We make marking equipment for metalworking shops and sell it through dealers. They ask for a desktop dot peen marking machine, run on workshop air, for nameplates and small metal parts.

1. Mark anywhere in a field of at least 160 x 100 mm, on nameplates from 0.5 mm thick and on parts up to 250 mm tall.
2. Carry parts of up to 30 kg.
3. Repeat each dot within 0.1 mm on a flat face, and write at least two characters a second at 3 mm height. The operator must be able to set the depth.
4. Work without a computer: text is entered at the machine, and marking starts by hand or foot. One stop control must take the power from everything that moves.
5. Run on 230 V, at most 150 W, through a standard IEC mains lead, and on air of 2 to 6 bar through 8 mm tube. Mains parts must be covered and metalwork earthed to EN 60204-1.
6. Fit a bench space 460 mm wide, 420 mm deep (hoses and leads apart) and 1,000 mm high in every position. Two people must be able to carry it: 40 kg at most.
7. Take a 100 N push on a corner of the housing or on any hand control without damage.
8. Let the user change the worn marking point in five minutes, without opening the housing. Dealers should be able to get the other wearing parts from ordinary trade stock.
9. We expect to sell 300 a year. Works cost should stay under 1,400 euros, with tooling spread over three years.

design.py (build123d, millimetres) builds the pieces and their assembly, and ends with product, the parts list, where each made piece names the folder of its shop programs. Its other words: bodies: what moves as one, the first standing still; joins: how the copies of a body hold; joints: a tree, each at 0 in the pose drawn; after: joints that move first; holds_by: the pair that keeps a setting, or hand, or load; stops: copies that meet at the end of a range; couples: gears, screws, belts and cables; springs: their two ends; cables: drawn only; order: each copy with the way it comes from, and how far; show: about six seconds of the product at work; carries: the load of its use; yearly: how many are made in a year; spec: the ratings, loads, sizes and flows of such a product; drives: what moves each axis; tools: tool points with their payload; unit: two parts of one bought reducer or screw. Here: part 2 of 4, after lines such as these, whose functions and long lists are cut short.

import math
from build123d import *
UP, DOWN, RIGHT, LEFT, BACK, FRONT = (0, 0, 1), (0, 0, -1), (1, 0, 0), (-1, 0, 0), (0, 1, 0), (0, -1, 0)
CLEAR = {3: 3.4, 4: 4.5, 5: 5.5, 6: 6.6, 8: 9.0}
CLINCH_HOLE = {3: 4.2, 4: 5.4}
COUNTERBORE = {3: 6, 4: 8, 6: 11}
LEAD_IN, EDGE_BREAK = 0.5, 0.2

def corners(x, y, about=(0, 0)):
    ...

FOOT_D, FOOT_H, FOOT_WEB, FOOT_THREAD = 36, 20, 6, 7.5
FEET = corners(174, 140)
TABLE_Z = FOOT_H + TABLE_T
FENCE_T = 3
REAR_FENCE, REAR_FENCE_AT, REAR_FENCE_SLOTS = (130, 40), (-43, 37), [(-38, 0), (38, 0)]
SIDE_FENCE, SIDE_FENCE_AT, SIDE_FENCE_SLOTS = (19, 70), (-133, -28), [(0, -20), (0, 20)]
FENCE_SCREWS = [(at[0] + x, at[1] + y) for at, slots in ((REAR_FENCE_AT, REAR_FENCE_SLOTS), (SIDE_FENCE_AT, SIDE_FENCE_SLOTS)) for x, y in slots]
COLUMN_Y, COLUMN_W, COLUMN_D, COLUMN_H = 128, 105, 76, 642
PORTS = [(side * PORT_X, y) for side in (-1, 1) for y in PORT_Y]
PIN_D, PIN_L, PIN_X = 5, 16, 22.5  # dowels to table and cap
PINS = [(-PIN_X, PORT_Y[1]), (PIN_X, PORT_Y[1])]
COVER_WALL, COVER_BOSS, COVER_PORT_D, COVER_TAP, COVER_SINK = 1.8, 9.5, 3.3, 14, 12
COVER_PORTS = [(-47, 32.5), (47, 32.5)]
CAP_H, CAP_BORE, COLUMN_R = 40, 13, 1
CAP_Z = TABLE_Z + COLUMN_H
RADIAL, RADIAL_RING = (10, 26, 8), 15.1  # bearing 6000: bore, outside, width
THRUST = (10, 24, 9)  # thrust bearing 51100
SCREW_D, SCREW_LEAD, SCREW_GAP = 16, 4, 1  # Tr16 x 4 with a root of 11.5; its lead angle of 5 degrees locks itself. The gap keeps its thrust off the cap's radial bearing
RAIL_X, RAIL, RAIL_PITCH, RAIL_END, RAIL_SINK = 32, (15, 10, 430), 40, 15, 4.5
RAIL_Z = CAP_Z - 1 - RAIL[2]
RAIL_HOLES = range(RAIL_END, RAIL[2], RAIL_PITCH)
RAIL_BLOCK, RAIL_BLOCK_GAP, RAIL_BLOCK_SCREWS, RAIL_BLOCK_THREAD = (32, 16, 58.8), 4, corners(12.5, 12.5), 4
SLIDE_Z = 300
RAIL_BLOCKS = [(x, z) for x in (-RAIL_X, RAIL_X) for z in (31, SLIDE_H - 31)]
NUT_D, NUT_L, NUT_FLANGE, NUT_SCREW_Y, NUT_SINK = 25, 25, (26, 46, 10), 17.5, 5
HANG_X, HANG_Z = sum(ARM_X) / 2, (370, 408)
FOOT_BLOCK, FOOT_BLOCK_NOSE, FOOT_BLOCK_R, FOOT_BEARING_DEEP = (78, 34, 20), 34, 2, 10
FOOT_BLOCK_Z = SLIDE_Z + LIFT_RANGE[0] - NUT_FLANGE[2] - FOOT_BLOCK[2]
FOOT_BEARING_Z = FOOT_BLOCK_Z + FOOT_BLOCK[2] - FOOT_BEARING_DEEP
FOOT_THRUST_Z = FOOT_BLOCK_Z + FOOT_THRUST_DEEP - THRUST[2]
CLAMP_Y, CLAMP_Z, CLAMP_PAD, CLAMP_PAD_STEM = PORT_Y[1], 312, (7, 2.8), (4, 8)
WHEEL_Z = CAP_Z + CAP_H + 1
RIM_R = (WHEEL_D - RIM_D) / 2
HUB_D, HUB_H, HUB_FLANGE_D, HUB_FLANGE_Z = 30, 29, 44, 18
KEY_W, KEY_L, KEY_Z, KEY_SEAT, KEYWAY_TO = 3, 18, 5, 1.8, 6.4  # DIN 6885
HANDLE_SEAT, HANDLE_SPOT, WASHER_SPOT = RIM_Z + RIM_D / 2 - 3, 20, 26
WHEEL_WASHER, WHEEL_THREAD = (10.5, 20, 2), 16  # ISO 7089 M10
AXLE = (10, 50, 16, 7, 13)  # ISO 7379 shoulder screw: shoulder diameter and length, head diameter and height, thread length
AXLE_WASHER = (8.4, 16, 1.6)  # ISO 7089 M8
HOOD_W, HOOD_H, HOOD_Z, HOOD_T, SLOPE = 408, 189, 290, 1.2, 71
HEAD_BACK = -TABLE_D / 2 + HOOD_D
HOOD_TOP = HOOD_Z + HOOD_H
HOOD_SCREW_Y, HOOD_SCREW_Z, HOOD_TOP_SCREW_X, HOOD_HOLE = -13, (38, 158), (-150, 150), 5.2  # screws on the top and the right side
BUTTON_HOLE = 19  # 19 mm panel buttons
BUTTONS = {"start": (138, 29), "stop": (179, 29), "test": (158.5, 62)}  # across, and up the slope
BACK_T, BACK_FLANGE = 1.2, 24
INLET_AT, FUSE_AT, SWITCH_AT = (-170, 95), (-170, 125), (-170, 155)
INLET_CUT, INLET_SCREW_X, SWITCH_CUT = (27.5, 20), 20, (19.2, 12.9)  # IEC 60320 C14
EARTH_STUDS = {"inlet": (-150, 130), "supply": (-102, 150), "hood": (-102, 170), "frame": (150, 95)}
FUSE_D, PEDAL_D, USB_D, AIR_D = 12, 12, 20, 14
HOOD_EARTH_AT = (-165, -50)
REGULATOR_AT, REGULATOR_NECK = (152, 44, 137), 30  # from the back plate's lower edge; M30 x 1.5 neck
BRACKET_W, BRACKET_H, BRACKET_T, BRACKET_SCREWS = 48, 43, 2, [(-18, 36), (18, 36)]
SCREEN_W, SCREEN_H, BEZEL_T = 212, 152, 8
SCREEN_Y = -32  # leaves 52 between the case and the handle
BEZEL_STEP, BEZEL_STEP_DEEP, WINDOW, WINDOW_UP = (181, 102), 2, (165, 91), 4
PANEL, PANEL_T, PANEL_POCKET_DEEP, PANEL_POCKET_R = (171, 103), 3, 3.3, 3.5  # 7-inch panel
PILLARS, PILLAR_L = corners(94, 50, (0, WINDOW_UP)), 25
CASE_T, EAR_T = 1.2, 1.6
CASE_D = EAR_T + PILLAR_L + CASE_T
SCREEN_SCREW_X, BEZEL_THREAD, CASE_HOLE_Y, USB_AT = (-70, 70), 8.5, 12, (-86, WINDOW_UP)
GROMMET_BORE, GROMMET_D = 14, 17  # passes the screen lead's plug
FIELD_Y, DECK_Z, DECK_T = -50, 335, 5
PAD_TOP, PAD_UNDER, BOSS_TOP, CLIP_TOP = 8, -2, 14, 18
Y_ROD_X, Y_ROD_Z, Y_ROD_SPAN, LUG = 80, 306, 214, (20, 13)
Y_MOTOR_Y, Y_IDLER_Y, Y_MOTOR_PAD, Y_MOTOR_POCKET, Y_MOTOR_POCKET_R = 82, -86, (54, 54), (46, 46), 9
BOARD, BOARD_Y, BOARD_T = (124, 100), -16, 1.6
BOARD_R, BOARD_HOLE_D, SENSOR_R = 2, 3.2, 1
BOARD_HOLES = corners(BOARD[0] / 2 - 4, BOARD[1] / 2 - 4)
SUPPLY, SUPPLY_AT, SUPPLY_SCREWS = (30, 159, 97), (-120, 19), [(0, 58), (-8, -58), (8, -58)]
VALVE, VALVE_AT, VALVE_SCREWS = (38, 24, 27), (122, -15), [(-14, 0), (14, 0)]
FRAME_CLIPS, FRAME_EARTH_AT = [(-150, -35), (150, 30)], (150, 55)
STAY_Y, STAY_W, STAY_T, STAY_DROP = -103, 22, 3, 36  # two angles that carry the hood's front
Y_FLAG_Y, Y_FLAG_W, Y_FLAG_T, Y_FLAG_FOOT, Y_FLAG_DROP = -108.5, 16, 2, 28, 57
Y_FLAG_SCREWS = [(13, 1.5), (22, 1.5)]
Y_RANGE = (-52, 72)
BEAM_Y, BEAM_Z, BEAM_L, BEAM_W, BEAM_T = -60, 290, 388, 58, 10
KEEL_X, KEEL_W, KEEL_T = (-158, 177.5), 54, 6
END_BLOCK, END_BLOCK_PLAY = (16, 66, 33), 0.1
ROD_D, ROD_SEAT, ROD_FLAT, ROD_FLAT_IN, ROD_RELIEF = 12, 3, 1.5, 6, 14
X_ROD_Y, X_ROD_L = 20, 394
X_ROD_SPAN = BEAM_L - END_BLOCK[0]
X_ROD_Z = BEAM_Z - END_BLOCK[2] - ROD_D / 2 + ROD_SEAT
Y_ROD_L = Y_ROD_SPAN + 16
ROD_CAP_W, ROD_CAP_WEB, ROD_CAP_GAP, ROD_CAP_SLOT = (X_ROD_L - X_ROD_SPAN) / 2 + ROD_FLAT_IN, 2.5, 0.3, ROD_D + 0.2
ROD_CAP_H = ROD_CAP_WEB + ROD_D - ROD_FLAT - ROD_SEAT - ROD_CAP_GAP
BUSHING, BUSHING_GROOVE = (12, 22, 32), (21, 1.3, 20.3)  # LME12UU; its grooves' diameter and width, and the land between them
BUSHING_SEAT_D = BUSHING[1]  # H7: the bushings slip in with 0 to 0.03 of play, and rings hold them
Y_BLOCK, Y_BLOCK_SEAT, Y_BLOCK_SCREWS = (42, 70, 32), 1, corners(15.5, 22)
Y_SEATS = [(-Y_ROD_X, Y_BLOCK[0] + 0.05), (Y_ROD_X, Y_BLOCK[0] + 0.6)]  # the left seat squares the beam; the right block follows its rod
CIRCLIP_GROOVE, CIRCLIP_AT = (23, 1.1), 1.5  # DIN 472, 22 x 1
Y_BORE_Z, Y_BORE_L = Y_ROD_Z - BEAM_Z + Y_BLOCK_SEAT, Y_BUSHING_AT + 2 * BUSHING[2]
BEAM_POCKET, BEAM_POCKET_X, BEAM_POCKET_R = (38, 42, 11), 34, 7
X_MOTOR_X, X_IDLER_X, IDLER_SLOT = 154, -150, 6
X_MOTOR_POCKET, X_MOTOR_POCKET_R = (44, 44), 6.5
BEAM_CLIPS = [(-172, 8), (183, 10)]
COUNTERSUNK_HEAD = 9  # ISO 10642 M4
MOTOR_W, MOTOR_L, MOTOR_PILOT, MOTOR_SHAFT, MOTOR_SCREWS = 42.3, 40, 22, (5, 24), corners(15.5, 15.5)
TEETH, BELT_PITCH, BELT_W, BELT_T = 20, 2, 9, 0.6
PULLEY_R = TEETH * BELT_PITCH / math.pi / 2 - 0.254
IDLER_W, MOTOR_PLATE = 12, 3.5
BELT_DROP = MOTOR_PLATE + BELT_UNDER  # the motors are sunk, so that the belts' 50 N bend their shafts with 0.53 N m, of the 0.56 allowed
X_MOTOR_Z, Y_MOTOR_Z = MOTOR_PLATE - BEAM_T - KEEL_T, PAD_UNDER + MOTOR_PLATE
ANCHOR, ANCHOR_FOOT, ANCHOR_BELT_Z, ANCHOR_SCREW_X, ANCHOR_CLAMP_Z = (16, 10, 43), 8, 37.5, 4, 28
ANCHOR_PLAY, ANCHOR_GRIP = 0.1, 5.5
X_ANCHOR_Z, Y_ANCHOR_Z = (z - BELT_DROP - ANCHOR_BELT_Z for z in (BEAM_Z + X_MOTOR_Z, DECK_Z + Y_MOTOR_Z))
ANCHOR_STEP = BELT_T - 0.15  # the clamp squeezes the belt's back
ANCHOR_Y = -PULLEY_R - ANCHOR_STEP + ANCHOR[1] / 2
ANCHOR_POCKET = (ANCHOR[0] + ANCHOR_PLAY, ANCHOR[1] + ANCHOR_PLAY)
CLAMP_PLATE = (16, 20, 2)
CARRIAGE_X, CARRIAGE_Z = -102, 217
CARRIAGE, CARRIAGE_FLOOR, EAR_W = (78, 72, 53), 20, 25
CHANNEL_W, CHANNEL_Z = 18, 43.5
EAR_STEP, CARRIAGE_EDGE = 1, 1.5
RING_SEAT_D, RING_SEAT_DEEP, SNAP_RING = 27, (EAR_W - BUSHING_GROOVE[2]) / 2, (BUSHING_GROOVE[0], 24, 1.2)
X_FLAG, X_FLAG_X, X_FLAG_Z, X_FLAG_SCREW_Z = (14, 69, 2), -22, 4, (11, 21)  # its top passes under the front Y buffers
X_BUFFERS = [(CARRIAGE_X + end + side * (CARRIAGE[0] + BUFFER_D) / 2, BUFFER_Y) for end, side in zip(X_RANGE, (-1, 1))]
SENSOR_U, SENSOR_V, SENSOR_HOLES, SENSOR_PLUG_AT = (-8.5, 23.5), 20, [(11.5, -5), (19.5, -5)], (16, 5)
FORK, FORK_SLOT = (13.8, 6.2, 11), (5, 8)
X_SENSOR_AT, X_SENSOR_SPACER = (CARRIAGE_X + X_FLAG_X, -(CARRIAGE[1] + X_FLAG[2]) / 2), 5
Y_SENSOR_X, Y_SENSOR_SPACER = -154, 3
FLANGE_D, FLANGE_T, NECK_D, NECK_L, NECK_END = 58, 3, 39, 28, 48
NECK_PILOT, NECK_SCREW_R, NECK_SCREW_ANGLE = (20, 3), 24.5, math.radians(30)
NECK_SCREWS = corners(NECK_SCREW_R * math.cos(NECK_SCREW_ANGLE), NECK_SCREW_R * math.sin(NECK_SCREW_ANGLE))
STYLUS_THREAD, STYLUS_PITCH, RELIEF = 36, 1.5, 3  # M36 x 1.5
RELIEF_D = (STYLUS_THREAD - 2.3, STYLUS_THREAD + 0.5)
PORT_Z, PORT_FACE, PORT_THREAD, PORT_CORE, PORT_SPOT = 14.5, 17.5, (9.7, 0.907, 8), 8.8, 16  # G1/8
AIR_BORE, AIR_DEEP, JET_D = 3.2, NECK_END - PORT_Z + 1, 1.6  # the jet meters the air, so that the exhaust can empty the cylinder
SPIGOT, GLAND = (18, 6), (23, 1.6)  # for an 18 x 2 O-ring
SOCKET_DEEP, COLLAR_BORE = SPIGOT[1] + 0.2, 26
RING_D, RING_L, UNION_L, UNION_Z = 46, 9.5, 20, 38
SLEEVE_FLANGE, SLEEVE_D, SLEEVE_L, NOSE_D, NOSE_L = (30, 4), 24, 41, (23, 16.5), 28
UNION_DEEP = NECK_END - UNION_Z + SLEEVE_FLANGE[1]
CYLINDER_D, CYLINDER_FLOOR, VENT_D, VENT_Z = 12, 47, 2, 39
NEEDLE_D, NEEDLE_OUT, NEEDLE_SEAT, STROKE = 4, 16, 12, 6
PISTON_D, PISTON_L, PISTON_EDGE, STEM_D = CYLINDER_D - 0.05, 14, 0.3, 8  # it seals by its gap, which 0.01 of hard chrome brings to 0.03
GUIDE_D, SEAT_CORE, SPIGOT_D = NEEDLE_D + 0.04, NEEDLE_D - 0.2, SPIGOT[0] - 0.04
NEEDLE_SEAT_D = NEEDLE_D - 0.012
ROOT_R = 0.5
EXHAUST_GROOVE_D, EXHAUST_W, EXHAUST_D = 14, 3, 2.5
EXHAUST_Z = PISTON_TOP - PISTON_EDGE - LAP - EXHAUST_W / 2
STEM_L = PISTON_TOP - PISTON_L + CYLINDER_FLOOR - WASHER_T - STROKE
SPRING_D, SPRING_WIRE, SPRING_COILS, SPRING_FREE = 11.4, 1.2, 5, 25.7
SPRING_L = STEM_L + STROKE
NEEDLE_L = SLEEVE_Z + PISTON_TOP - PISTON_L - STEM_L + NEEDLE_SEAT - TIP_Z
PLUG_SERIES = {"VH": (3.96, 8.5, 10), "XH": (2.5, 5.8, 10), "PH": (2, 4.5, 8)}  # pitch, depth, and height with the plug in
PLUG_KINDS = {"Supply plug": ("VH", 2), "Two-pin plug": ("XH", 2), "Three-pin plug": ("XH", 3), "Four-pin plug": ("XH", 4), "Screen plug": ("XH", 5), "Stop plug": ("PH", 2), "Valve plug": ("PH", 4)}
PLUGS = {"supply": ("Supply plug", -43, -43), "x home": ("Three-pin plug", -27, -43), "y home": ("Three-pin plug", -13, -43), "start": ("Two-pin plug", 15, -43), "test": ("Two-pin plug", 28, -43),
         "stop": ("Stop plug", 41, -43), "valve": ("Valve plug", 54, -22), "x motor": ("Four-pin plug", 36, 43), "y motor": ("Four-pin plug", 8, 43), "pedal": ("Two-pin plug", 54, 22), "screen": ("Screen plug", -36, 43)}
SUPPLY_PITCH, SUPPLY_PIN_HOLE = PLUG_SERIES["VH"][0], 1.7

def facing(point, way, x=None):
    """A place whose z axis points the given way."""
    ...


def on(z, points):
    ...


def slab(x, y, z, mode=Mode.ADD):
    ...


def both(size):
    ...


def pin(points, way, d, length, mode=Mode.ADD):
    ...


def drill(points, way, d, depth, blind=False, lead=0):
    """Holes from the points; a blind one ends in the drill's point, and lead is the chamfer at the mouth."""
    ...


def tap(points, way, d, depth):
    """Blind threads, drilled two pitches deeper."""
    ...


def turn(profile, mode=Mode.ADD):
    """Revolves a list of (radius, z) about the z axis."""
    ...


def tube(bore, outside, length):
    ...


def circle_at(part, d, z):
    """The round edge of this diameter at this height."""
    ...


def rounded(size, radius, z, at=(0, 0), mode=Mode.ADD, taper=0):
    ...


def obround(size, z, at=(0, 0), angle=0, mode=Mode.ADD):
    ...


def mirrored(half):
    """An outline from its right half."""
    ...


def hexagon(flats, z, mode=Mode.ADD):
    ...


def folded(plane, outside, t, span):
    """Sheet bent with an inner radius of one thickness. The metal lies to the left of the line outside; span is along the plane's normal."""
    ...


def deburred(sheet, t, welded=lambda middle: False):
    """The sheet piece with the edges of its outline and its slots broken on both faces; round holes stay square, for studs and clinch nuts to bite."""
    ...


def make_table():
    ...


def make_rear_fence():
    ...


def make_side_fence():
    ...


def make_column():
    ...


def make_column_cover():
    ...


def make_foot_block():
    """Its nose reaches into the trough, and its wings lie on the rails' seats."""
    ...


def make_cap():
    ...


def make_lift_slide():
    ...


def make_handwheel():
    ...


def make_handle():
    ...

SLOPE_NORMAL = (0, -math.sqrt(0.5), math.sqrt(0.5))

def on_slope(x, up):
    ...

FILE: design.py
def screen_case_as_bent():
    """A tray behind the bezel, in the bezel's axes; its lower wall stands on the hood."""
    x, low, high, t, relief = SCREEN_W / 2 - 1, -SCREEN_H / 2, SCREEN_H / 2 - 1, CASE_T, 2 * CASE_T + 0.5
    with BuildPart() as case:
        folded(Plane.XZ, [(-x, 0), (-x, -CASE_D), (x, -CASE_D), (x, 0)], t, (relief - high, -low - relief))
        folded(Plane.YZ, [(low, 0), (low, -CASE_D), (high, -CASE_D), (high, 0)], t, (relief - x, x - relief))
        drill(on(-CASE_D, PILLARS), UP, CLEAR[3], t)
        drill([(*USB_AT, -CASE_D)], UP, USB_D + 0.3, t)
        drill([(u, low, -CASE_HOLE_Y) for u in SCREEN_SCREW_X], BACK, CLINCH_HOLE[4], t)
        drill([(0, low, -CASE_HOLE_Y)], BACK, GROMMET_D, t)
    return case.part


def make_screen_case():
    return deburred(screen_case_as_bent(), CASE_T)


def make_regulator_bracket():
    """Origin: under the shelf, on the face that lies against the back plate."""
    reach = REGULATOR_AT[1]
    with BuildPart() as bracket:
        folded(Plane.YZ, [(0, BRACKET_H), (0, 0), (reach + 22, 0)], BRACKET_T, both(BRACKET_W))
        drill([(0, reach, 0)], UP, REGULATOR_NECK + 0.5, BRACKET_T)
        drill([(x, 0, z) for x, z in BRACKET_SCREWS], BACK, CLEAR[4], BRACKET_T)
    return bracket.part


def make_y_flag():
    """Origin: under the frame's pad, over the middle of the blade."""
    x = -Y_FLAG_T / 2
    with BuildPart() as flag:
        folded(Plane.XZ, [(Y_FLAG_FOOT, 0), (x, 0), (x, -Y_FLAG_DROP)], Y_FLAG_T, both(Y_FLAG_W))
        drill(on(0, Y_FLAG_SCREWS), DOWN, CLEAR[3], Y_FLAG_T)
    return flag.part


def make_controller():
    with BuildPart() as board:
        rounded(BOARD, BOARD_R, (0, BOARD_T))
        drill(on(0, BOARD_HOLES), UP, BOARD_HOLE_D, BOARD_T)
        drill([(PLUGS["supply"][1] + x, PLUGS["supply"][2], 0) for x in both(SUPPLY_PITCH)], UP, SUPPLY_PIN_HOLE, BOARD_T)
    return board.part


def make_sensor_board():
    with BuildPart() as board:
        rounded((SENSOR_U[1] - SENSOR_U[0], SENSOR_V), SENSOR_R, (0, BOARD_T), (sum(SENSOR_U) / 2, 0))
        drill(on(0, SENSOR_HOLES), UP, BOARD_HOLE_D, BOARD_T)
    return board.part


# ---------------------------------------------------------------- X and Y axes


def guide_rod(length, span):
    """A hardened rod along x, with a flat and a hole for one screw at each end."""
    with BuildPart() as rod:
        pin([(-length / 2, 0, 0)], RIGHT, ROD_D, length)
        chamfer(rod.edges().filter_by(GeomType.CIRCLE), LEAD_IN)
        for side in (-1, 1):
            slab((side * (span / 2 - ROD_FLAT_IN), side * length / 2), both(ROD_D), (-ROD_D / 2, ROD_FLAT - ROD_D / 2), Mode.SUBTRACT)
        drill([(-span / 2, 0, -ROD_D / 2), (span / 2, 0, -ROD_D / 2)], UP, CLEAR[6], ROD_D)
    return rod.part


def make_x_rod():
    return guide_rod(X_ROD_L, X_ROD_SPAN)


def make_y_rod():
    return guide_rod(Y_ROD_L, Y_ROD_SPAN)


def make_beam():
    under = -BEAM_T - KEEL_T
    with BuildPart() as beam:
        slab(both(BEAM_L), both(BEAM_W), (-BEAM_T, 0))
        slab(KEEL_X, both(KEEL_W), (under, -BEAM_T))
        for x, width in Y_SEATS:
            slab([x + u for u in both(width)], both(BEAM_W), (-Y_BLOCK_SEAT, 0), Mode.SUBTRACT)
            drill([(x + u, v, 0) for u, v in Y_BLOCK_SCREWS], DOWN, 4, -under)
        for side in (-1, 1):
            rounded(BEAM_POCKET, BEAM_POCKET_R, (-BEAM_POCKET[2], 0), (side * BEAM_POCKET_X, 0), Mode.SUBTRACT)
        drill(on(0, corners(X_ROD_SPAN / 2, X_ROD_Y)), DOWN, 6, BEAM_T)
        drill([(x, 0, 0) for x in both(X_ROD_SPAN)], DOWN, CLEAR[4], BEAM_T, lead=(COUNTERSUNK_HEAD - CLEAR[4]) / 2)
        rounded(X_MOTOR_POCKET, X_MOTOR_POCKET_R, (X_MOTOR_Z, 0), (X_MOTOR_X, 0), Mode.SUBTRACT)
        drill([(X_MOTOR_X, 0, X_MOTOR_Z)], DOWN, MOTOR_PILOT, MOTOR_PLATE, lead=LEAD_IN)
        drill([(X_MOTOR_X + x, y, 0) for x, y in MOTOR_SCREWS], DOWN, CLEAR[3], -under)
        with BuildSketch():
            with Locations((X_IDLER_X, 0)):
                SlotCenterToCenter(IDLER_SLOT, CLEAR[5])
        extrude(amount=under, mode=Mode.SUBTRACT)
        anchor = on(under, [(ANCHOR_Y, -ANCHOR_SCREW_X), (ANCHOR_Y, ANCHOR_SCREW_X)])
        drill(anchor, UP, CLEAR[3], -under)
        drill(anchor, UP, COUNTERBORE[3], Y_ANCHOR_Z - ANCHOR_GRIP - BEAM_Z - under)
        obround(ANCHOR_POCKET, (Y_ANCHOR_Z - BEAM_Z, 0), (ANCHOR_Y, 0), 90, Mode.SUBTRACT)
        tap(on(under, X_BUFFERS), UP, 3, 7.5)
        tap([(X_SENSOR_AT[0] + v, X_SENSOR_AT[1] + u, 0) for u, v in SENSOR_HOLES], DOWN, 3, 7.5)
        tap([(Y_SENSOR_X - u, -BEAM_W / 2, -BEAM_T - v) for u, v in SENSOR_HOLES], BACK, 3, 7)
        drill(on(0, BEAM_CLIPS), DOWN, 4, BEAM_T)
    return beam.part


def make_end_block():
    """Its notch takes the beam's end, where a countersunk screw centres and holds it; the rods' screws pass through it into the beam."""
    w, d, h = END_BLOCK
    with BuildPart() as block:
        slab(both(w), both(d), (-h, 0))
        slab(both(w), both(BEAM_W + END_BLOCK_PLAY), (-BEAM_T, 0), Mode.SUBTRACT)
        drill([(-w / 2, y, X_ROD_Z - BEAM_Z) for y in (-X_ROD_Y, X_ROD_Y)], RIGHT, ROD_D, w)
        drill([(0, y, 0) for y in (-X_ROD_Y, X_ROD_Y)], DOWN, CLEAR[6], h)
        tap([(0, 0, -BEAM_T)], DOWN, 4, 11)
    return block.part


def make_rod_cap():
    """Its slots bear on the flats of both X rods, clock them, and press them into their seats. Origin: on its underside, between its screws."""
    x = (-ROD_FLAT_IN, ROD_CAP_W - ROD_FLAT_IN)
    with BuildPart() as cap:
        slab(x, both(END_BLOCK[1]), (0, ROD_CAP_H))
        for y in (-X_ROD_Y, X_ROD_Y):
            slab(x, [y + v for v in both(ROD_CAP_SLOT)], (ROD_CAP_WEB, ROD_CAP_H), Mode.SUBTRACT)
            drill([(0, y, 0)], UP, CLEAR[6], ROD_CAP_WEB)
    return cap.part


def make_y_block():
    w, d, h = Y_BLOCK
    with BuildPart() as block:
        slab(both(w), both(d), (0, h))
        drill([(0, -d / 2, Y_BORE_Z)], BACK, BUSHING_SEAT_D, Y_BORE_L, lead=0.3)
        drill([(0, CIRCLIP_AT - d / 2, Y_BORE_Z)], BACK, *CIRCLIP_GROOVE)
        drill([(0, -d / 2, Y_BORE_Z)], BACK, ROD_RELIEF, d)
        drill(on(0, Y_BLOCK_SCREWS), UP, CLEAR[4], h)
    return block.part


def make_carriage():
    w, d, h = CARRIAGE
    anchor = on(0, [(-ANCHOR_SCREW_X, ANCHOR_Y), (ANCHOR_SCREW_X, ANCHOR_Y)])
    with BuildPart() as carriage:
        slab(both(w), both(d), (0, h))
        chamfer(carriage.edges().group_by(Axis.Z)[0], CARRIAGE_EDGE)
        slab(both(w - 2 * EAR_W), both(d), (CARRIAGE_FLOOR, h), Mode.SUBTRACT)
        slab(both(w), both(CHANNEL_W), (CHANNEL_Z, h), Mode.SUBTRACT)
        slab((w / 2 - EAR_W, w / 2), (-d / 2, EAR_STEP - d / 2), (CARRIAGE_FLOOR, h), Mode.SUBTRACT)
        for side, way in ((-1, RIGHT), (1, LEFT)):
            seats = lambda deep: [(side * (w / 2 - deep), y, X_ROD_Z - CARRIAGE_Z) for y in (-X_ROD_Y, X_ROD_Y)]
            drill(seats(0) + seats(EAR_W - RING_SEAT_DEEP), way, RING_SEAT_D, RING_SEAT_DEEP)
            drill(seats(RING_SEAT_DEEP), way, BUSHING_SEAT_D, BUSHING_GROOVE[2], lead=0.3)
        drill([(0, 0, 0)], UP, NECK_PILOT[0], NECK_PILOT[1] + 0.5, lead=LEAD_IN)
        obround(ANCHOR_POCKET, (X_ANCHOR_Z - CARRIAGE_Z, CARRIAGE_FLOOR), (0, ANCHOR_Y), mode=Mode.SUBTRACT)
        drill(anchor, UP, CLEAR[3], CARRIAGE_FLOOR)
        drill(anchor, UP, COUNTERBORE[3], X_ANCHOR_Z - ANCHOR_GRIP - CARRIAGE_Z)
        tap(on(0, NECK_SCREWS), UP, 4, 9)
        tap([(X_FLAG_X, -d / 2, z) for z in X_FLAG_SCREW_Z], BACK, 3, 7.5)
    return carriage.part


def make_x_flag():
    """Lies flat; its origin is level with the carriage's underside."""
    with BuildPart() as flag:
        rounded(X_FLAG, 1, (0, X_FLAG[2]), (0, X_FLAG_Z + X_FLAG[1] / 2))
        drill([(0, y, 0) for y in X_FLAG_SCREW_Z], UP, CLEAR[3], X_FLAG[2])
    return flag.part


ANCHOR_GROOVES = [BELT_PITCH * k for k in range(-3, 4)]
ANCHOR_STEP_Z, GROOVE_D = ANCHOR_BELT_Z - BELT_W / 2 - 0.5, 1.5


def make_belt_anchor():
    """A post inside the belt's loop; its foot stands in a pocket, and the belt's teeth lie in the grooves of its front face."""
    w, d, h = ANCHOR
    with BuildPart() as anchor:
        obround((w, d), (0, ANCHOR_FOOT))
        chamfer(anchor.edges().group_by(Axis.Z)[0], LEAD_IN)
        slab(both(w), both(d), (ANCHOR_FOOT, h))
        slab(both(w), (-d / 2, ANCHOR_STEP - d / 2), (ANCHOR_STEP_Z, h), Mode.SUBTRACT)
        drill([(x, ANCHOR_STEP - d / 2, ANCHOR_STEP_Z + 1) for x in ANCHOR_GROOVES], UP, GROOVE_D, h)
        with Locations(*[(x, ANCHOR_STEP - d / 2, ANCHOR_STEP_Z + 1) for x in ANCHOR_GROOVES]):
            Sphere(GROOVE_D / 2, rotation=(0, 0, -90), mode=Mode.SUBTRACT)
        drill([(x, -d / 2, ANCHOR_CLAMP_Z) for x in (-ANCHOR_SCREW_X, ANCHOR_SCREW_X)], BACK, 3, d)
        tap([(-ANCHOR_SCREW_X, 0, 0), (ANCHOR_SCREW_X, 0, 0)], UP, 3, 7.5)
    return anchor.part


def make_belt_clamp():
    """Lies flat; its origin is between its screws."""
    w, h, t = CLAMP_PLATE
    with BuildPart() as plate:
        rounded((w, h), 1, (0, t), (0, ANCHOR[2] - ANCHOR_CLAMP_Z - h / 2))
        drill([(-ANCHOR_SCREW_X, 0, 0), (ANCHOR_SCREW_X, 0, 0)], UP, CLEAR[3], t)
    return plate.part


# ---------------------------------------------------------------- stylus


def make_neck():
    r, root, pilot = STYLUS_THREAD / 2, RELIEF_D[0] / 2, NECK_PILOT[0] / 2 - 0.02
    with BuildPart() as neck:
        turn([(0, NECK_PILOT[1]), (pilot - LEAD_IN, NECK_PILOT[1]), (pilot, NECK_PILOT[1] - LEAD_IN), (pilot, 0), (FLANGE_D / 2, 0), (FLANGE_D / 2, -FLANGE_T),
              (NECK_D / 2 + 0.8, -FLANGE_T), (NECK_D / 2, -FLANGE_T - 3), (NECK_D / 2, -NECK_L), (root, -NECK_L), (root, -NECK_L - RELIEF), (r, -NECK_L - RELIEF),
              (r, 1.2 - NECK_END), (r - 1.2, -NECK_END), (0, -NECK_END)])
        end = [(0, 0, -NECK_END)]
        drill(end, UP, GLAND[0], GLAND[1])
        drill(end, UP, SPIGOT[0], SOCKET_DEEP)
        drill(end, UP, AIR_BORE, AIR_DEEP, blind=True)
        drill([(0, -PORT_FACE, -PORT_Z)], FRONT, PORT_SPOT, 5)
        drill([(0, -PORT_FACE, -PORT_Z)], BACK, PORT_THREAD[0], PORT_THREAD[2])
        drill([(0, -PORT_FACE, -PORT_Z)], BACK, PORT_CORE, PORT_THREAD[2] + 2, blind=True)
        drill([(0, -PORT_FACE, -PORT_Z)], BACK, JET_D, PORT_FACE)
        drill(on(0, NECK_SCREWS), DOWN, CLEAR[4], FLANGE_T)
    return neck.part


def make_lock_ring():
    r, bore = RING_D / 2, STYLUS_THREAD / 2
    with BuildPart() as ring:
        turn([(bore, 0), (r - 1.5, 0), (r, 1.5), (r, RING_L - 1.5), (r - 1.5, RING_L), (bore, RING_L)])
    return ring.part


def make_union_collar():
    """Knurled; the exhaust leaves downward between its lip and the sleeve. Origin in its mouth."""
    r, bore, lip = RING_D / 2, STYLUS_THREAD / 2, COLLAR_BORE / 2
    with BuildPart() as collar:
        turn([(bore, 0), (r - 1, 0), (r, -1), (r, 1 - UNION_L), (r - 1, -UNION_L), (lip, -UNION_L), (lip, -UNION_DEEP),
              (RELIEF_D[1] / 2, -UNION_DEEP), (RELIEF_D[1] / 2, RELIEF - UNION_DEEP), (bore, RELIEF - UNION_DEEP)])
    return collar.part


def make_nose_sleeve():
    """Cylinder and needle guide; origin on the face that seals against the neck."""
    spigot, flange, end = SPIGOT_D / 2, SLEEVE_FLANGE[0] / 2, -SLEEVE_L - NOSE_L
    with BuildPart() as sleeve:
        turn([(0, SPIGOT[1]), (spigot - LEAD_IN, SPIGOT[1]), (spigot, SPIGOT[1] - 1), (spigot, 0), (flange, 0), (flange, -SLEEVE_FLANGE[1]), (SLEEVE_D / 2, -SLEEVE_FLANGE[1]),
              (SLEEVE_D / 2, -SLEEVE_L), (NOSE_D[0] / 2, -SLEEVE_L), (NOSE_D[1] / 2, end), (0, end)])
        fillet(circle_at(sleeve, SLEEVE_D, -SLEEVE_FLANGE[1]), ROOT_R)
        drill([(0, 0, SPIGOT[1])], DOWN, CYLINDER_D, SPIGOT[1] + CYLINDER_FLOOR, lead=LEAD_IN)
        drill([(0, 0, end)], UP, GUIDE_D, -end - CYLINDER_FLOOR)
        drill([(0, -SLEEVE_D / 2, -VENT_Z)], BACK, VENT_D, SLEEVE_D)
        drill([(0, 0, EXHAUST_Z - EXHAUST_W / 2)], UP, EXHAUST_GROOVE_D, EXHAUST_W)
        drill([(0, -SLEEVE_D / 2, EXHAUST_Z)], BACK, EXHAUST_D, SLEEVE_D)
        drill([(-SLEEVE_D / 2, 0, EXHAUST_Z)], RIGHT, EXHAUST_D, SLEEVE_D)
    return sleeve.part


def make_piston():
    """Origin in its crown."""
    r, stem, end = PISTON_D / 2, STEM_D / 2, -PISTON_L - STEM_L
    with BuildPart() as piston:
        turn([(0, 0), (r - PISTON_EDGE, 0), (r, -PISTON_EDGE), (r, -PISTON_L), (stem, -PISTON_L), (stem, end + LEAD_IN), (stem - LEAD_IN, end), (0, end)])
        fillet(circle_at(piston, STEM_D, -PISTON_L), ROOT_R)
        drill([(0, 0, end)], UP, NEEDLE_SEAT_D, NEEDLE_SEAT)
        drill([(0, 0, end)], UP, SEAT_CORE, NEEDLE_SEAT + 1, blind=True)
    return piston.part


def make_return_spring():
    return tube(SPRING_D - 2 * SPRING_WIRE, SPRING_D, SPRING_L)


# ---------------------------------------------------------------- bought parts


def cap_screw(d, length):
    head, key = {3: (5.5, 2.5), 4: (7, 3), 5: (8.5, 4), 6: (10, 5), 8: (13, 6)}[d]
    with BuildPart() as screw:
        turn([(0, -length), (0.4 * d, -length), (d / 2, 0.1 * d - length), (d / 2, 0), (head / 2, 0), (head / 2, 0.9 * d), (head / 2 - 0.08 * d, d), (0, d)])
        hexagon(key, (0.45 * d, d), Mode.SUBTRACT)
    return screw.part


def button_screw(d, length):
    head, key = {3: (5.7, 2), 4: (7.6, 2.5), 5: (9.5, 3)}[d]
    h = 0.55 * d
    with BuildPart() as screw:
        turn([(0, -length), (0.4 * d, -length), (d / 2, 0.1 * d - length), (d / 2, 0), (head / 2, 0), (head / 2, 0.15 * h), (0.45 * head, 0.4 * h), (0.34 * head, 0.76 * h), (0.21 * head, h), (0, h)])
        hexagon(key, (0.4 * h, h), Mode.SUBTRACT)
    return screw.part


def countersunk_screw(d, length):
    head = COUNTERSUNK_HEAD / 2
    with BuildPart() as screw:
        turn([(0, -length), (0.4 * d, -length), (d / 2, 0.1 * d - length), (d / 2, d / 2 - head), (head, 0), (0, 0)])
        hexagon(2.5, (-0.4 * d, 0), Mode.SUBTRACT)
    return screw.part


def set_screw(d, length):
    with BuildPart() as screw:
        turn([(0, -length), (0.39 * d, -length), (d / 2, 0.11 * d - length), (d / 2, 0), (0, 0)])
        hexagon(d / 2, (-0.4 * length, 0), Mode.SUBTRACT)
    return screw.part


def nut(d, flats, height, collar=0.0):
    with BuildPart() as part:
        hexagon(flats, (0, height))
        if collar:
            turn([(0, height), (0.47 * flats, height), (0.4 * flats, height + collar), (0, height + collar)])
        drill([(0, 0, 0)], UP, d, height + collar)
    return part.part


LOCK_WASHER = (4, 8.5, 0.8)


def make_lock_nut():
    with BuildPart() as part:
        add(tube(*LOCK_WASHER))
        add(nut(4, 7, 3.2).moved(Pos(0, 0, LOCK_WASHER[2])))
    return part.part


def make_earth_screw():
    with BuildPart() as screw:
        add(tube(*LOCK_WASHER))
        add(cap_screw(4, 8).moved(Pos(0, 0, LOCK_WASHER[2])))
    return screw.part


def snap_ring(bore, outside, t, gap):
    with BuildPart() as ring:
        add(tube(bore, outside, t))
        slab((0, outside), both(gap), (0, t), Mode.SUBTRACT)
    return ring.part


def clinch_nut(d):
    body, height = {3: (6.3, 1.5), 4: (7.9, 2)}[d]
    with BuildPart() as part:
        turn([(d / 2, -0.9), (CLINCH_HOLE[d] / 2, -0.9), (CLINCH_HOLE[d] / 2, 0), (body / 2, 0), (body / 2, height), (d / 2, height)])
    return part.part


def dowel(d, length):
    with BuildPart() as part:
        turn([(0, 0), (0.4 * d, 0), (d / 2, 0.1 * d), (d / 2, length - 0.1 * d), (0.4 * d, length), (0, length)])
    return part.part


def stepped(steps):
    """A round part from (diameter, from z, to z)."""
    with BuildPart() as part:
        for d, low, high in steps:
            pin([(0, 0, low)], UP, d, high - low)
    return part.part


def make_foot():
    r = FOOT_D / 2
    with BuildPart() as foot:
        turn([(7, 0), (r - 2, 0), (r, FOOT_H), (3.25, FOOT_H), (3.25, FOOT_H - FOOT_WEB), (7, FOOT_H - FOOT_WEB)])
        fillet(foot.edges().group_by(Axis.Z)[0].sort_by(SortBy.LENGTH)[-1], 3)
    return foot.part


def make_ball_bushing():
    bore, outside, length = BUSHING[0] / 2 + 0.02, BUSHING[1] / 2, BUSHING[2]
    root, land = BUSHING_GROOVE[0] / 2, (length - BUSHING_GROOVE[2]) / 2
    side = [(bore + 1.5, 0.6), (outside - 2, 0.6), (outside - 2, 0), (outside - 0.3, 0), (outside, 0.3), (outside, land - BUSHING_GROOVE[1]), (root, land - BUSHING_GROOVE[1]), (root, land), (outside, land)]
    with BuildPart() as bushing:
        turn([(bore, 1), *side, *[(r, length - z) for r, z in reversed(side)], (bore, length - 1)])
    return bushing.part


def rail_outline(play):
    """The rail's section with its two raceways."""
    x, top = RAIL[0] / 2 + play, RAIL[1] + 10 * play
    return mirrored([(x, 0), (x, 6 + play), (x - 1, 7 + play), (x - 1, 8 - play), (x, 9 - play), (x, top)])


def make_lift_rail():
    holes = [(0, RAIL[1], z) for z in RAIL_HOLES]
    with BuildPart() as rail:
        with BuildSketch():
            Polygon(*rail_outline(0), align=None)
        extrude(amount=RAIL[2])
        drill(holes, FRONT, 3.5, RAIL[1])
        drill(holes, FRONT, COUNTERBORE[3], RAIL_SINK)
    return rail.part


def make_rail_block():
    """Origin: under the rail, at the block's middle."""
    w, h, length = RAIL_BLOCK
    with BuildPart() as block:
        slab(both(w), (RAIL_BLOCK_GAP, h), both(43.4))
        slab(both(w - 0.6), (RAIL_BLOCK_GAP, h - 0.3), both(length))
        with BuildSketch():
            Polygon(*rail_outline(0.02), align=None)
        extrude(amount=length, both=True, mode=Mode.SUBTRACT)
        drill([(x, h, z) for x, z in RAIL_BLOCK_SCREWS], FRONT, 3, RAIL_BLOCK_THREAD)
    return block.part

def make_lead_screw():
    """Origin on the table; bought with its journals, keyway and M10 ends machined. It hangs on the cap, floats in both radial bearings, and is kept from rising by the nut under the foot block."""
    j, r, low, hub = RADIAL[0] / 2, SCREW_D / 2, FOOT_THRUST_Z - WHEEL_THREAD - TABLE_Z, WHEEL_Z - TABLE_Z
    start, top, end = FOOT_BEARING_Z - TABLE_Z + RADIAL[2] + 1, hub + HUB_H + WHEEL_THREAD, COLUMN_H - SCREW_GAP
    with BuildPart() as screw:
        turn([(0, low), (j - 1, low), (j, low + 1), (j, start), (r, start), (r, end), (j, end), (j, top - 1), (j - 1, top), (0, top)])
        with BuildSketch(Plane.YZ.offset(j - KEY_SEAT)):
            with Locations((0, hub + KEY_Z + KEY_L / 2)):
                SlotOverall(KEY_L, KEY_W, rotation=90)
        extrude(amount=KEY_W, mode=Mode.SUBTRACT)
    return screw.part


def make_key():
    with BuildPart() as key:
        with BuildSketch(Plane.YZ):
            SlotOverall(KEY_L, KEY_W, rotation=90)
        extrude(amount=KEY_W)
    return key.part


def make_clamp_pad():
    """A brass hexagon screw; origin in the face of its head, which bears on the column."""
    flats, height = CLAMP_PAD
    with BuildPart() as pad:
        hexagon(flats, (0, height))
        pin([(0, 0, height)], UP, *CLAMP_PAD_STEM)
    return pad.part


def make_lead_nut():
    with BuildPart() as part:
        rounded(NUT_FLANGE, 6, (-NUT_FLANGE[2], 0))
        pin([(0, 0, 0)], UP, NUT_D - 0.04, NUT_L)
        drill([(0, 0, NUT_L)], DOWN, SCREW_D + 0.1, NUT_L + NUT_FLANGE[2])
        for d, depth in ((CLEAR[4], NUT_FLANGE[2]), (COUNTERBORE[4], NUT_SINK)):
            drill([(0, y, -NUT_FLANGE[2]) for y in (-NUT_SCREW_Y, NUT_SCREW_Y)], UP, d, depth)
    return part.part


def make_handle_axle():
    d, length, head, head_h, tip = AXLE
    with BuildPart() as axle:
        turn([(0, -tip), (3.3, -tip), (4, 0.7 - tip), (4, 0), (d / 2, 0), (d / 2, length), (head / 2, length), (head / 2, length + head_h), (0, length + head_h)])
        hexagon(5, (length + 3, length + head_h), Mode.SUBTRACT)
    return axle.part


def make_motor_case():
    """NEMA 17; origin on its face, with the shaft pointing down and the plug toward +x."""
    with BuildPart() as case:
        for z, corner in (((0, 9), 3.5), ((9, MOTOR_L - 10), 6), ((MOTOR_L - 10, MOTOR_L), 3.5)):
            with BuildSketch(Plane.XY.offset(z[0])) as outline:
                Rectangle(MOTOR_W, MOTOR_W)
                chamfer(outline.vertices(), corner)
            extrude(amount=z[1] - z[0])
        pin([(0, 0, 0)], DOWN, MOTOR_PILOT - 0.04, 2)
        slab((MOTOR_W / 2, MOTOR_W / 2 + 6), (-8, 8), (MOTOR_L - 9, MOTOR_L - 1))
        drill([(0, 0, -2)], UP, MOTOR_SHAFT[0] + 0.06, MOTOR_L)
        drill([(0, 0, 7)], UP, 22.4, MOTOR_L - 15)
        drill(on(0, MOTOR_SCREWS), UP, 3, 5)
    return case.part


def make_motor_rotor():
    d, length = MOTOR_SHAFT
    with BuildPart() as rotor:
        pin([(0, 0, -length)], UP, d, length + MOTOR_L - 3)
        pin([(0, 0, 7.05)], UP, 22, MOTOR_L - 15.1)
        slab((2, d), both(d), (-length, -4), Mode.SUBTRACT)
    return rotor.part


def toothed_rim(flange):
    half = BELT_W / 2 + 0.2
    with BuildSketch(Plane.XY.offset(-half)) as teeth:
        Circle(PULLEY_R)
        with PolarLocations(PULLEY_R - 0.2, TEETH, 180 / TEETH):
            Circle(0.56, mode=Mode.SUBTRACT)
    extrude(teeth.sketch, 2 * half)
    pin([(0, 0, -half - 0.8), (0, 0, half)], UP, flange, 0.8)


PULLEY_SCREW_Z = -10


def make_pulley():
    """Origin in the middle of the belt; the hub points away from the motor."""
    with BuildPart() as pulley:
        toothed_rim(18)
        pin([(0, 0, -BELT_W / 2 - 1)], DOWN, 16, 8)
        drill([(0, 0, 10)], DOWN, MOTOR_SHAFT[0], 30)
        for way in (RIGHT, BACK):
            drill([(0, 0, PULLEY_SCREW_Z)], way, 3, 10)
    return pulley.part


def make_idler_wheel():
    with BuildPart() as wheel:
        toothed_rim(16)
        drill([(0, 0, -10)], UP, 9.06, 20)
        drill([(0, 0, -10), (0, 0, 4.55)], UP, 7.1, 5.45)
        for z in (-5.5, 4.55):
            add(tube(7.1, 9.2, 0.95).moved(Pos(0, 0, z)))
    return wheel.part


def make_idler_race():
    h = IDLER_W / 2
    with BuildPart() as race:
        turn([(2.52, -h), (3.5, -h), (3.5, -4.5), (4.5, -4.5), (4.5, 4.5), (3.5, 4.5), (3.5, h), (2.52, h)])
    return race.part


def belt(centres):
    with BuildPart() as band:
        with BuildSketch():
            SlotCenterToCenter(centres, 2 * (PULLEY_R + BELT_T))
            SlotCenterToCenter(centres, 2 * PULLEY_R, mode=Mode.SUBTRACT)
        extrude(amount=BELT_W / 2, both=True)
    return band.part


def make_needle():
    r = NEEDLE_D / 2
    with BuildPart() as needle:
        turn([(0, 0), (0.3, 0.1), (r, 3), (r, NEEDLE_L - 0.3), (r - 0.3, NEEDLE_L), (0, NEEDLE_L)])
    return needle.part


def o_ring(bore, cord):
    with BuildPart() as ring:
        Torus((bore + cord) / 2, cord / 2)
    return ring.part


FITTING_L = 17


def push_fitting(tube_d, thread=PORT_THREAD[0]):
    """Straight push-in fitting; origin on its sealing face."""
    with BuildPart() as fitting:
        hexagon(13, (0, 7))
        pin([(0, 0, 7)], UP, tube_d + 4.5, FITTING_L - 9)
        pin([(0, 0, FITTING_L - 2)], UP, 14, 2)
        pin([(0, 0, 0)], DOWN, thread, 6)
        drill([(0, 0, -6)], UP, 4, 30)
        drill([(0, 0, FITTING_L)], DOWN, tube_d, 12)
    return fitting.part


VALVE_PORT_Z = 14


def make_valve():
    """Body with its coil and exhaust silencer; inlet at the back, outlet at the front."""
    w, d, h = VALVE
    with BuildPart() as valve:
        slab(both(w), both(d), (0, h))
        rounded((20, d), 3, (h, h + 30))
        slab((-7, 7), (d / 2, d / 2 + 12), (h + 8, h + 22))
        pin([(0, 0, h + 30)], UP, 11, 12)
        drill([(0, d / 2, VALVE_PORT_Z)], FRONT, PORT_THREAD[0], 7)
        drill([(0, -d / 2, VALVE_PORT_Z)], BACK, PORT_THREAD[0], 7)
        drill([(0, -d / 2, VALVE_PORT_Z)], BACK, 3, d)
        drill(on(0, VALVE_SCREWS), UP, CLEAR[4], h)
    return valve.part


REGULATOR_PORT_Z = -20


def make_regulator():
    """Filter regulator with bowl, gauge and inlet cock; origin under its panel neck."""
    z = REGULATOR_PORT_Z
    with BuildPart() as unit:
        rounded((40, 40), 5, (-40, 0))
        turn([(0, 0), (REGULATOR_NECK / 2, 0), (REGULATOR_NECK / 2, 12), (13.5, 12), (12.5, 42), (0, 42)])
        turn([(0, -40), (17, -40), (17, -88), (13, -98), (4, -102), (4, -112), (0, -112)])
        pin([(0, 20, z)], BACK, 12, 7)
        pin([(0, 27, z)], BACK, 41, 16)
        drill([(0, 43, z)], FRONT, 37, 1.5)
        pin([(20, 0, z)], RIGHT, 17, 20)
        pin([(40, 0, z)], RIGHT, 12.5, 14)
        pin([(30, 0, z)], BACK, 7, 13)
        slab((22, 46), (13, 16), (z - 4, z + 4))
        drill([(-20, 0, z)], RIGHT, PORT_THREAD[0], 7)
        drill([(-20, 0, z)], RIGHT, 4, 74)
        drill([(54, 0, z)], LEFT, 8, 12)  # the cock's push-in end
    return unit.part


def make_bulkhead():
    with BuildPart() as union:
        hexagon(17, (0, 5))
        pin([(0, 0, -20)], UP, AIR_D, 32)
        drill([(0, 0, -20)], UP, 5.5, 32)
        drill([(0, 0, -20), (0, 0, 0)], UP, 8, 12)
    return union.part


def panel_socket(d, flange, proud, behind, mouth):
    """A round panel part with a threaded barrel; mouth is its opening, as width and height."""
    with BuildPart() as socket:
        pin([(0, 0, 0)], UP, flange, proud)
        pin([(0, 0, 0)], DOWN, d, 10)
        pin([(0, 0, -10)], DOWN, d - 2, behind - 10)
        rounded(mouth, min(mouth) / 2 - 0.2, (proud - 2, proud), mode=Mode.SUBTRACT)
    return socket.part


INLET_DEEP = 24


def make_inlet():
    with BuildPart() as inlet:
        rounded((50, 22.5), 6, (0, 3))
        rounded((INLET_CUT[0] - 0.4, INLET_CUT[1] - 0.4), 2.5, (-INLET_DEEP, 0))
        rounded((24, 16), 2, (-13, 3), mode=Mode.SUBTRACT)
        for x, y in ((-7, -2), (7, -2), (0, 2)):
            slab((x - 1, x + 1), (y - 2, y + 2), (-13, 0))
        drill([(-INLET_SCREW_X, 0, 0), (INLET_SCREW_X, 0, 0)], UP, CLEAR[3], 3)
    return inlet.part


SWITCH_DEEP = 17


def make_mains_switch():
    w, h = SWITCH_CUT[0] - 0.2, SWITCH_CUT[1] - 0.2
    with BuildPart() as switch:
        slab(both(21), both(15), (0, 2))
        slab(both(w), both(h), (-SWITCH_DEEP, 0))
        with BuildSketch(Plane.XZ):
            Polygon((-8, 2), (8, 2), (8, 5), (-8, 3), align=None)
            Polygon((-w / 2 - 0.5, -BACK_T), (-w / 2, -7), (w / 2, -7), (w / 2 + 0.5, -BACK_T), align=None)
        extrude(amount=5, both=True)
    return switch.part


BUTTON_DEEP = 32


def button_body(height):
    with BuildPart() as body:
        turn([(0, -BUTTON_DEEP), (8, -BUTTON_DEEP), (8, -14), (BUTTON_HOLE / 2, -14), (BUTTON_HOLE / 2, 0), (11.7, 0), (11.7, height - 1), (10.7, height), (9.3, height), (9.3, height - 3), (0, height - 3)])
    return body.part


def make_button_cap():
    with BuildPart() as cap:
        pin([(0, 0, -3)], UP, 18.4, 4.5)
        fillet(cap.edges().sort_by(Axis.Z)[-1], 1.2)
    return cap.part


def make_touch_panel():
    """In the bezel's axes: the glass lies in the bezel's pocket, and its board carries four ears."""
    at = (0, WINDOW_UP)
    with BuildPart() as panel:
        rounded(PANEL, 3.5, (0, PANEL_T), at)
        rounded((196, 108), 3, (-EAR_T, 0), at)
        rounded((150, 80), 2, (-14, -EAR_T), at)
        drill(on(0, PILLARS), DOWN, CLEAR[3], EAR_T)
    return panel.part


def make_pillar():
    with BuildPart() as pillar:
        hexagon(5.5, (0, PILLAR_L))
        pin([(0, 0, 0)], DOWN, 3, 6)
        drill([(0, 0, PILLAR_L)], DOWN, 3, 8)
    return pillar.part


def grommet(bore, hole, grip):
    r, inside = hole / 2, bore / 2
    with BuildPart() as ring:
        turn([(inside, -1.5), (r + 1.5, -1.5), (r + 1.5, 0), (r, 0), (r, grip), (r + 1.5, grip), (r + 1.5, grip + 1.5), (inside, grip + 1.5)])
    return ring.part


TERMINAL_Z = {name: 24 + 9.5 * k for k, name in enumerate(("plus", "plus 2", "minus", "minus 2", "earth", "neutral", "live"))}


def make_supply():
    """Stands on its narrow side, with the covered terminals at the back."""
    w, d, h = SUPPLY
    with BuildPart() as supply:
        slab(both(w), (-d / 2, d / 2 - 14), (0, h))
        slab((w / 2 - 3, w / 2), both(d), (0, h))
        slab((-6, w / 2 - 3), (d / 2 - 14, d / 2), (18, 87))
        drill([(-w / 2, y, z) for y in range(-60, 58, 12) for z in range(14, 90, 12)], RIGHT, 6, 1)
        drill(on(0, SUPPLY_SCREWS), UP, 3, 5)
    return supply.part


def plug(series, pins):
    """A keyed header with its plug."""
    pitch, depth, height = PLUG_SERIES[series]
    length = pitch * (pins - 1) + 4.9
    with BuildPart() as part:
        slab(both(length), both(depth), (0, 0.7 * height))
        slab(both(length - 1.6), both(depth - 1.6), (0.7 * height, height))
        slab((-1, 1), (-depth / 2, 0), (0.7 * height, 0.9 * height))
    return part.part


def make_light_barrier():
    with BuildPart() as fork:
        slab(both(FORK[0]), both(FORK[1]), (0, FORK[2]))
        slab(both(FORK_SLOT[0]), both(FORK[1]), (FORK[2] - FORK_SLOT[1], FORK[2]), Mode.SUBTRACT)
    return fork.part


CLIP_EYE = (10, 4.5)  # from the screw, and above the face
MOTOR_LEAD_D, SENSOR_LEAD_D, CLIP_PINCH = 4, 3, 0.2  # screwed down, each clip pinches the jackets of its leads


def clip_body():
    with BuildPart() as clip:
        slab((-5, CLIP_EYE[0]), both(10), (0, 2))
        pin([(CLIP_EYE[0], -5, CLIP_EYE[1])], BACK, 2 * CLIP_EYE[1], 10)
        drill([(0, 0, 0)], UP, 4.3, 2)
    return clip.part


def make_cable_clip():
    """Its eye goes oval on the two sensor leads."""
    with BuildPart() as clip:
        add(clip_body())
        with BuildSketch(Plane.XZ):
            with Locations(CLIP_EYE):
                SlotCenterToCenter(SENSOR_LEAD_D, SENSOR_LEAD_D - CLIP_PINCH)
        extrude(amount=5, both=True, mode=Mode.SUBTRACT)
    return clip.part


def make_motor_lead_clip():
    with BuildPart() as clip:
        add(clip_body())
        drill([(CLIP_EYE[0], -5, CLIP_EYE[1])], BACK, MOTOR_LEAD_D - CLIP_PINCH, 10)
    return clip.part


def make_earth_lug():
    with BuildPart() as lug:
        pin([(0, 0, 0)], UP, 8, 0.8)
        slab((0, 8), (-2, 2), (0, 0.8))
        slab((8, 16), (-2.5, 2.5), (0, 5))
        drill([(0, 0, 0)], UP, 4.3, 0.8)
    return lug.part


# ---------------------------------------------------------------- places

COLUMN = Pos(0, COLUMN_Y, 0)
HEAD = Pos(0, HEAD_BACK, HOOD_Z)
FRAME = Pos(0, FIELD_Y, DECK_Z)
BEAM = Pos(0, BEAM_Y, BEAM_Z)
STYLUS = Pos(CARRIAGE_X, BEAM_Y, 0)
SCREEN = facing((0, SCREEN_Y + BEZEL_T, HOOD_TOP + SCREEN_H / 2), FRONT)
CONTROLLER = FRAME * Pos(0, BOARD_Y, BOSS_TOP)
REGULATOR = HEAD * Pos(*REGULATOR_AT)
VALVE_PLACE = FRAME * Pos(*VALVE_AT, PAD_TOP)
SUPPLY_PLACE = FRAME * Pos(*SUPPLY_AT, PAD_TOP)
MOTORS = [BEAM * Pos(X_MOTOR_X, 0, X_MOTOR_Z) * Rot(0, 0, 90), FRAME * Pos(0, Y_MOTOR_Y, Y_MOTOR_Z) * Rot(0, 0, 180)]
PULLEYS = [place * Pos(0, 0, -BELT_DROP) for place in MOTORS]
IDLERS = [BEAM * Pos(X_IDLER_X, 0, X_MOTOR_Z - BELT_DROP), FRAME * Pos(0, Y_IDLER_Y, Y_MOTOR_Z - BELT_DROP)]
IDLER_SEATS = [BEAM * Pos(X_IDLER_X, 0, 0), FRAME * Pos(0, Y_IDLER_Y, PAD_TOP)]
ANCHORS = [STYLUS * Pos(0, ANCHOR_Y, X_ANCHOR_Z), Pos(ANCHOR_Y, BEAM_Y, Y_ANCHOR_Z) * Rot(0, 0, -90)]
CLAMP = COLUMN * facing((0, CLAMP_Y, CLAMP_Z), RIGHT)
SENSORS = [BEAM * facing((*X_SENSOR_AT, X_SENSOR_SPACER + BOARD_T), DOWN, BACK), BEAM * facing((Y_SENSOR_X, -BEAM_W / 2 - Y_SENSOR_SPACER, -BEAM_T), FRONT, LEFT)]
CLIPS = [place * Pos(*at, z) * Rot(0, 0, angle) for place, points, z in ((FRAME, FRAME_CLIPS, CLIP_TOP), (BEAM, BEAM_CLIPS, 0)) for at, angle in zip(points, (180, 0))]
BUTTON_PLACES = {name: HEAD * facing(on_slope(*at), SLOPE_NORMAL) for name, at in BUTTONS.items()}
BUTTON_H = {"start": 5, "stop": 5, "test": 10}
# Each earth wire has a stud or screw to itself at both ends.
EARTHS = ([HEAD * facing((x, 0, z), FRONT, RIGHT if name == "hood" else DOWN) for name, (x, z) in EARTH_STUDS.items()] + [HEAD * facing((*HOOD_EARTH_AT, HOOD_H), DOWN, FRONT)])
LUGS = [place * Pos(0, 0, t) for place, t in zip(EARTHS, [BACK_T] * 4 + [HOOD_T])] + [FRAME * Pos(*FRAME_EARTH_AT, CLIP_TOP) * Rot(0, 0, 90)]
STAYS = [FRAME * Pos(0, STAY_Y, CLIP_TOP) * Rot(0, 0, angle) for angle in (180, 0)]
FITTING = STYLUS * facing((0, -PORT_FACE, CARRIAGE_Z - PORT_Z), FRONT)
VALVE_OUT, VALVE_IN = (VALVE_PLACE * facing((0, way[1] * VALVE[1] / 2, VALVE_PORT_Z), way) for way in (FRONT, BACK))
REGULATOR_OUT = REGULATOR * facing((-20, 0, REGULATOR_PORT_Z), LEFT)
HANDLE_AT = (0, COLUMN_Y + RIM_R, WHEEL_Z + HANDLE_SEAT + AXLE_WASHER[2])


def rear(at, depth=0.0, way=BACK):
    """A place on the back plate, depth inside its rear face."""
    return HEAD * facing((at[0], -depth, at[1]), way)


def repeat(part, places):
    return [place * part for place in places]


def spread(part, place, points, way=UP):
    return [place * facing(p, way) * part for p in points]


def controller_plugs(kind):
    return spread(plug(*PLUG_KINDS[kind]), CONTROLLER, [(x, y, BOARD_T) for fitted, x, y in PLUGS.values() if fitted == kind])


if __name__ == "__main__":
    WORLD, under_beam = Location(), -BEAM_T - KEEL_T
    bushing, clinch_4, washer_5, stud, lock_nut = make_ball_bushing(), clinch_nut(4), tube(5.3, 10, 1), stepped([(4, 0, 12)]), make_lock_nut()
    short_button, button_cap = button_body(BUTTON_H["start"]), make_button_cap()
    radial_z, ear_x = (FOOT_BEARING_Z, CAP_Z), both(CARRIAGE[0] - EAR_W)
    rail_x, x_rod_y, y_rod_x, hang_x = (-RAIL_X, RAIL_X), (-X_ROD_Y, X_ROD_Y), (-Y_ROD_X, Y_ROD_X), (-HANG_X, HANG_X)
    side_x = HOOD_W / 2
    bracket_screws = [(REGULATOR_AT[0] + u, REGULATOR_AT[2] + v) for u, v in BRACKET_SCREWS]
    inlet_screws = [(INLET_AT[0] + u, INLET_AT[1]) for u in (-INLET_SCREW_X, INLET_SCREW_X)]
    hood_screws = [((s * side_x, HOOD_SCREW_Y, z), (s, 0, 0)) for s in (-1, 1) for z in HOOD_SCREW_Z] + [((x, HOOD_SCREW_Y, HOOD_H), UP) for x in HOOD_TOP_SCREW_X]
    y_block_front = BEAM_Y - Y_BLOCK[1] / 2
    front_screws = [facing((s * side_x, FIELD_Y + STAY_Y, HOOD_Z + HOOD_SCREW_Z[0]), (s, 0, 0)) for s in (-1, 1)]
    y_stops = [BEAM_Y + Y_RANGE[0] - Y_BLOCK[1] / 2 - 3, BEAM_Y + Y_RANGE[1] + Y_BLOCK[1] / 2]

    assembly = Compound(children=[
        Pos(0, 0, FOOT_H) * make_table(),  # Table-1
        *spread(make_foot(), WORLD, on(0, FEET)),  # Foot
        *spread(cap_screw(6, 12), WORLD, on(FOOT_H - FOOT_WEB, FEET), DOWN),  # Foot screw
        Pos(*REAR_FENCE_AT, TABLE_Z) * make_rear_fence(),  # Rear fence-1
        Pos(*SIDE_FENCE_AT, TABLE_Z) * make_side_fence(),  # Side fence-1
        *spread(button_screw(5, 12), WORLD, on(TABLE_Z + FENCE_T, FENCE_SCREWS)),  # Fence screw
        COLUMN * Pos(0, 0, TABLE_Z) * make_column(),  # Column-1
        *spread(dowel(PIN_D, PIN_L), COLUMN, on(TABLE_Z - PIN_L / 2, PINS) + on(CAP_Z - PIN_L / 2, PINS)),  # Column dowel
        *spread(cap_screw(8, 30), COLUMN, on(FOOT_H, PORTS), DOWN),  # Column screw
        *spread(make_lift_rail(), COLUMN, [(x, 0, RAIL_Z) for x in rail_x]),  # Lift rail
        *spread(cap_screw(3, 12), COLUMN, [(x, RAIL[1] - RAIL_SINK, RAIL_Z + z) for x in rail_x for z in RAIL_HOLES], BACK),  # Rail screw
        COLUMN * Pos(0, 0, FOOT_BLOCK_Z) * make_foot_block(),  # Foot block-1
        *spread(cap_screw(5, 25), COLUMN, [(x, FOOT_BLOCK[1] / 2, FOOT_BLOCK_Z + FOOT_BLOCK[2] / 2) for x in rail_x], BACK),  # Foot block screw
        COLUMN * Pos(0, 0, TABLE_Z) * make_column_cover(),  # Column cover-1
        *spread(cap_screw(4, 25), COLUMN, on(FOOT_H, COVER_PORTS), DOWN),  # Cover foot screw
        *spread(cap_screw(4, 40), COLUMN, on(CAP_Z + CAP_H - COVER_SINK, COVER_PORTS)),  # Cover head screw
        COLUMN * Pos(0, 0, CAP_Z) * make_cap(),  # Cap-1
        *spread(cap_screw(6, 45), COLUMN, on(CAP_Z + CAP_H - 7, PORTS)),  # Cap screw
        *spread(tube(RADIAL_RING + 0.1, *RADIAL[1:]), COLUMN, [(0, 0, z) for z in radial_z]),  # Bearing outer ring
        *spread(tube(RADIAL[0], RADIAL_RING, RADIAL[2]), COLUMN, [(0, 0, z) for z in radial_z]),  # Bearing inner ring
        *spread(tube(THRUST[0] + 1, THRUST[1], THRUST[2] / 2), COLUMN, [(0, 0, z) for z in (WHEEL_Z - THRUST[2], FOOT_THRUST_Z + THRUST[2] / 2)]),  # Thrust housing ring
        *spread(tube(THRUST[0], THRUST[1], THRUST[2] / 2), COLUMN, [(0, 0, z) for z in (WHEEL_Z - THRUST[2] / 2, FOOT_THRUST_Z)]),  # Thrust shaft ring
        COLUMN * Pos(0, 0, FOOT_THRUST_Z - WHEEL_WASHER[2]) * tube(*WHEEL_WASHER),  # Screw end washer-1
        COLUMN * facing((0, 0, FOOT_THRUST_Z - WHEEL_WASHER[2]), DOWN) * nut(10, 16, 8.4, 3),  # Screw end nut-1
        COLUMN * Pos(0, 0, TABLE_Z) * make_lead_screw(),  # Lead screw-1
        COLUMN * Pos(RADIAL[0] / 2 - KEY_SEAT, 0, WHEEL_Z + KEY_Z + KEY_L / 2) * make_key(),  # Wheel key-1
        COLUMN * Pos(0, 0, WHEEL_Z) * make_handwheel(),  # Handwheel-1
        COLUMN * Pos(0, 0, WHEEL_Z + HUB_H) * tube(*WHEEL_WASHER),  # Wheel washer-1
        COLUMN * Pos(0, 0, WHEEL_Z + HUB_H + WHEEL_WASHER[2]) * nut(10, 16, 8.4, 3),  # Wheel nut-1
        Pos(*HANDLE_AT) * Pos(0, 0, -AXLE_WASHER[2]) * tube(*AXLE_WASHER),  # Handle washer-1
        Pos(*HANDLE_AT) * make_handle_axle(),  # Handle axle-1
        Pos(*HANDLE_AT) * Pos(0, 0, 0.2) * make_handle(),  # Handle-1

        COLUMN * Pos(0, 0, SLIDE_Z) * make_lift_slide(),  # Lift slide-1
        *spread(make_rail_block(), COLUMN, [(x, 0, SLIDE_Z + z) for x, z in RAIL_BLOCKS]),  # Rail block
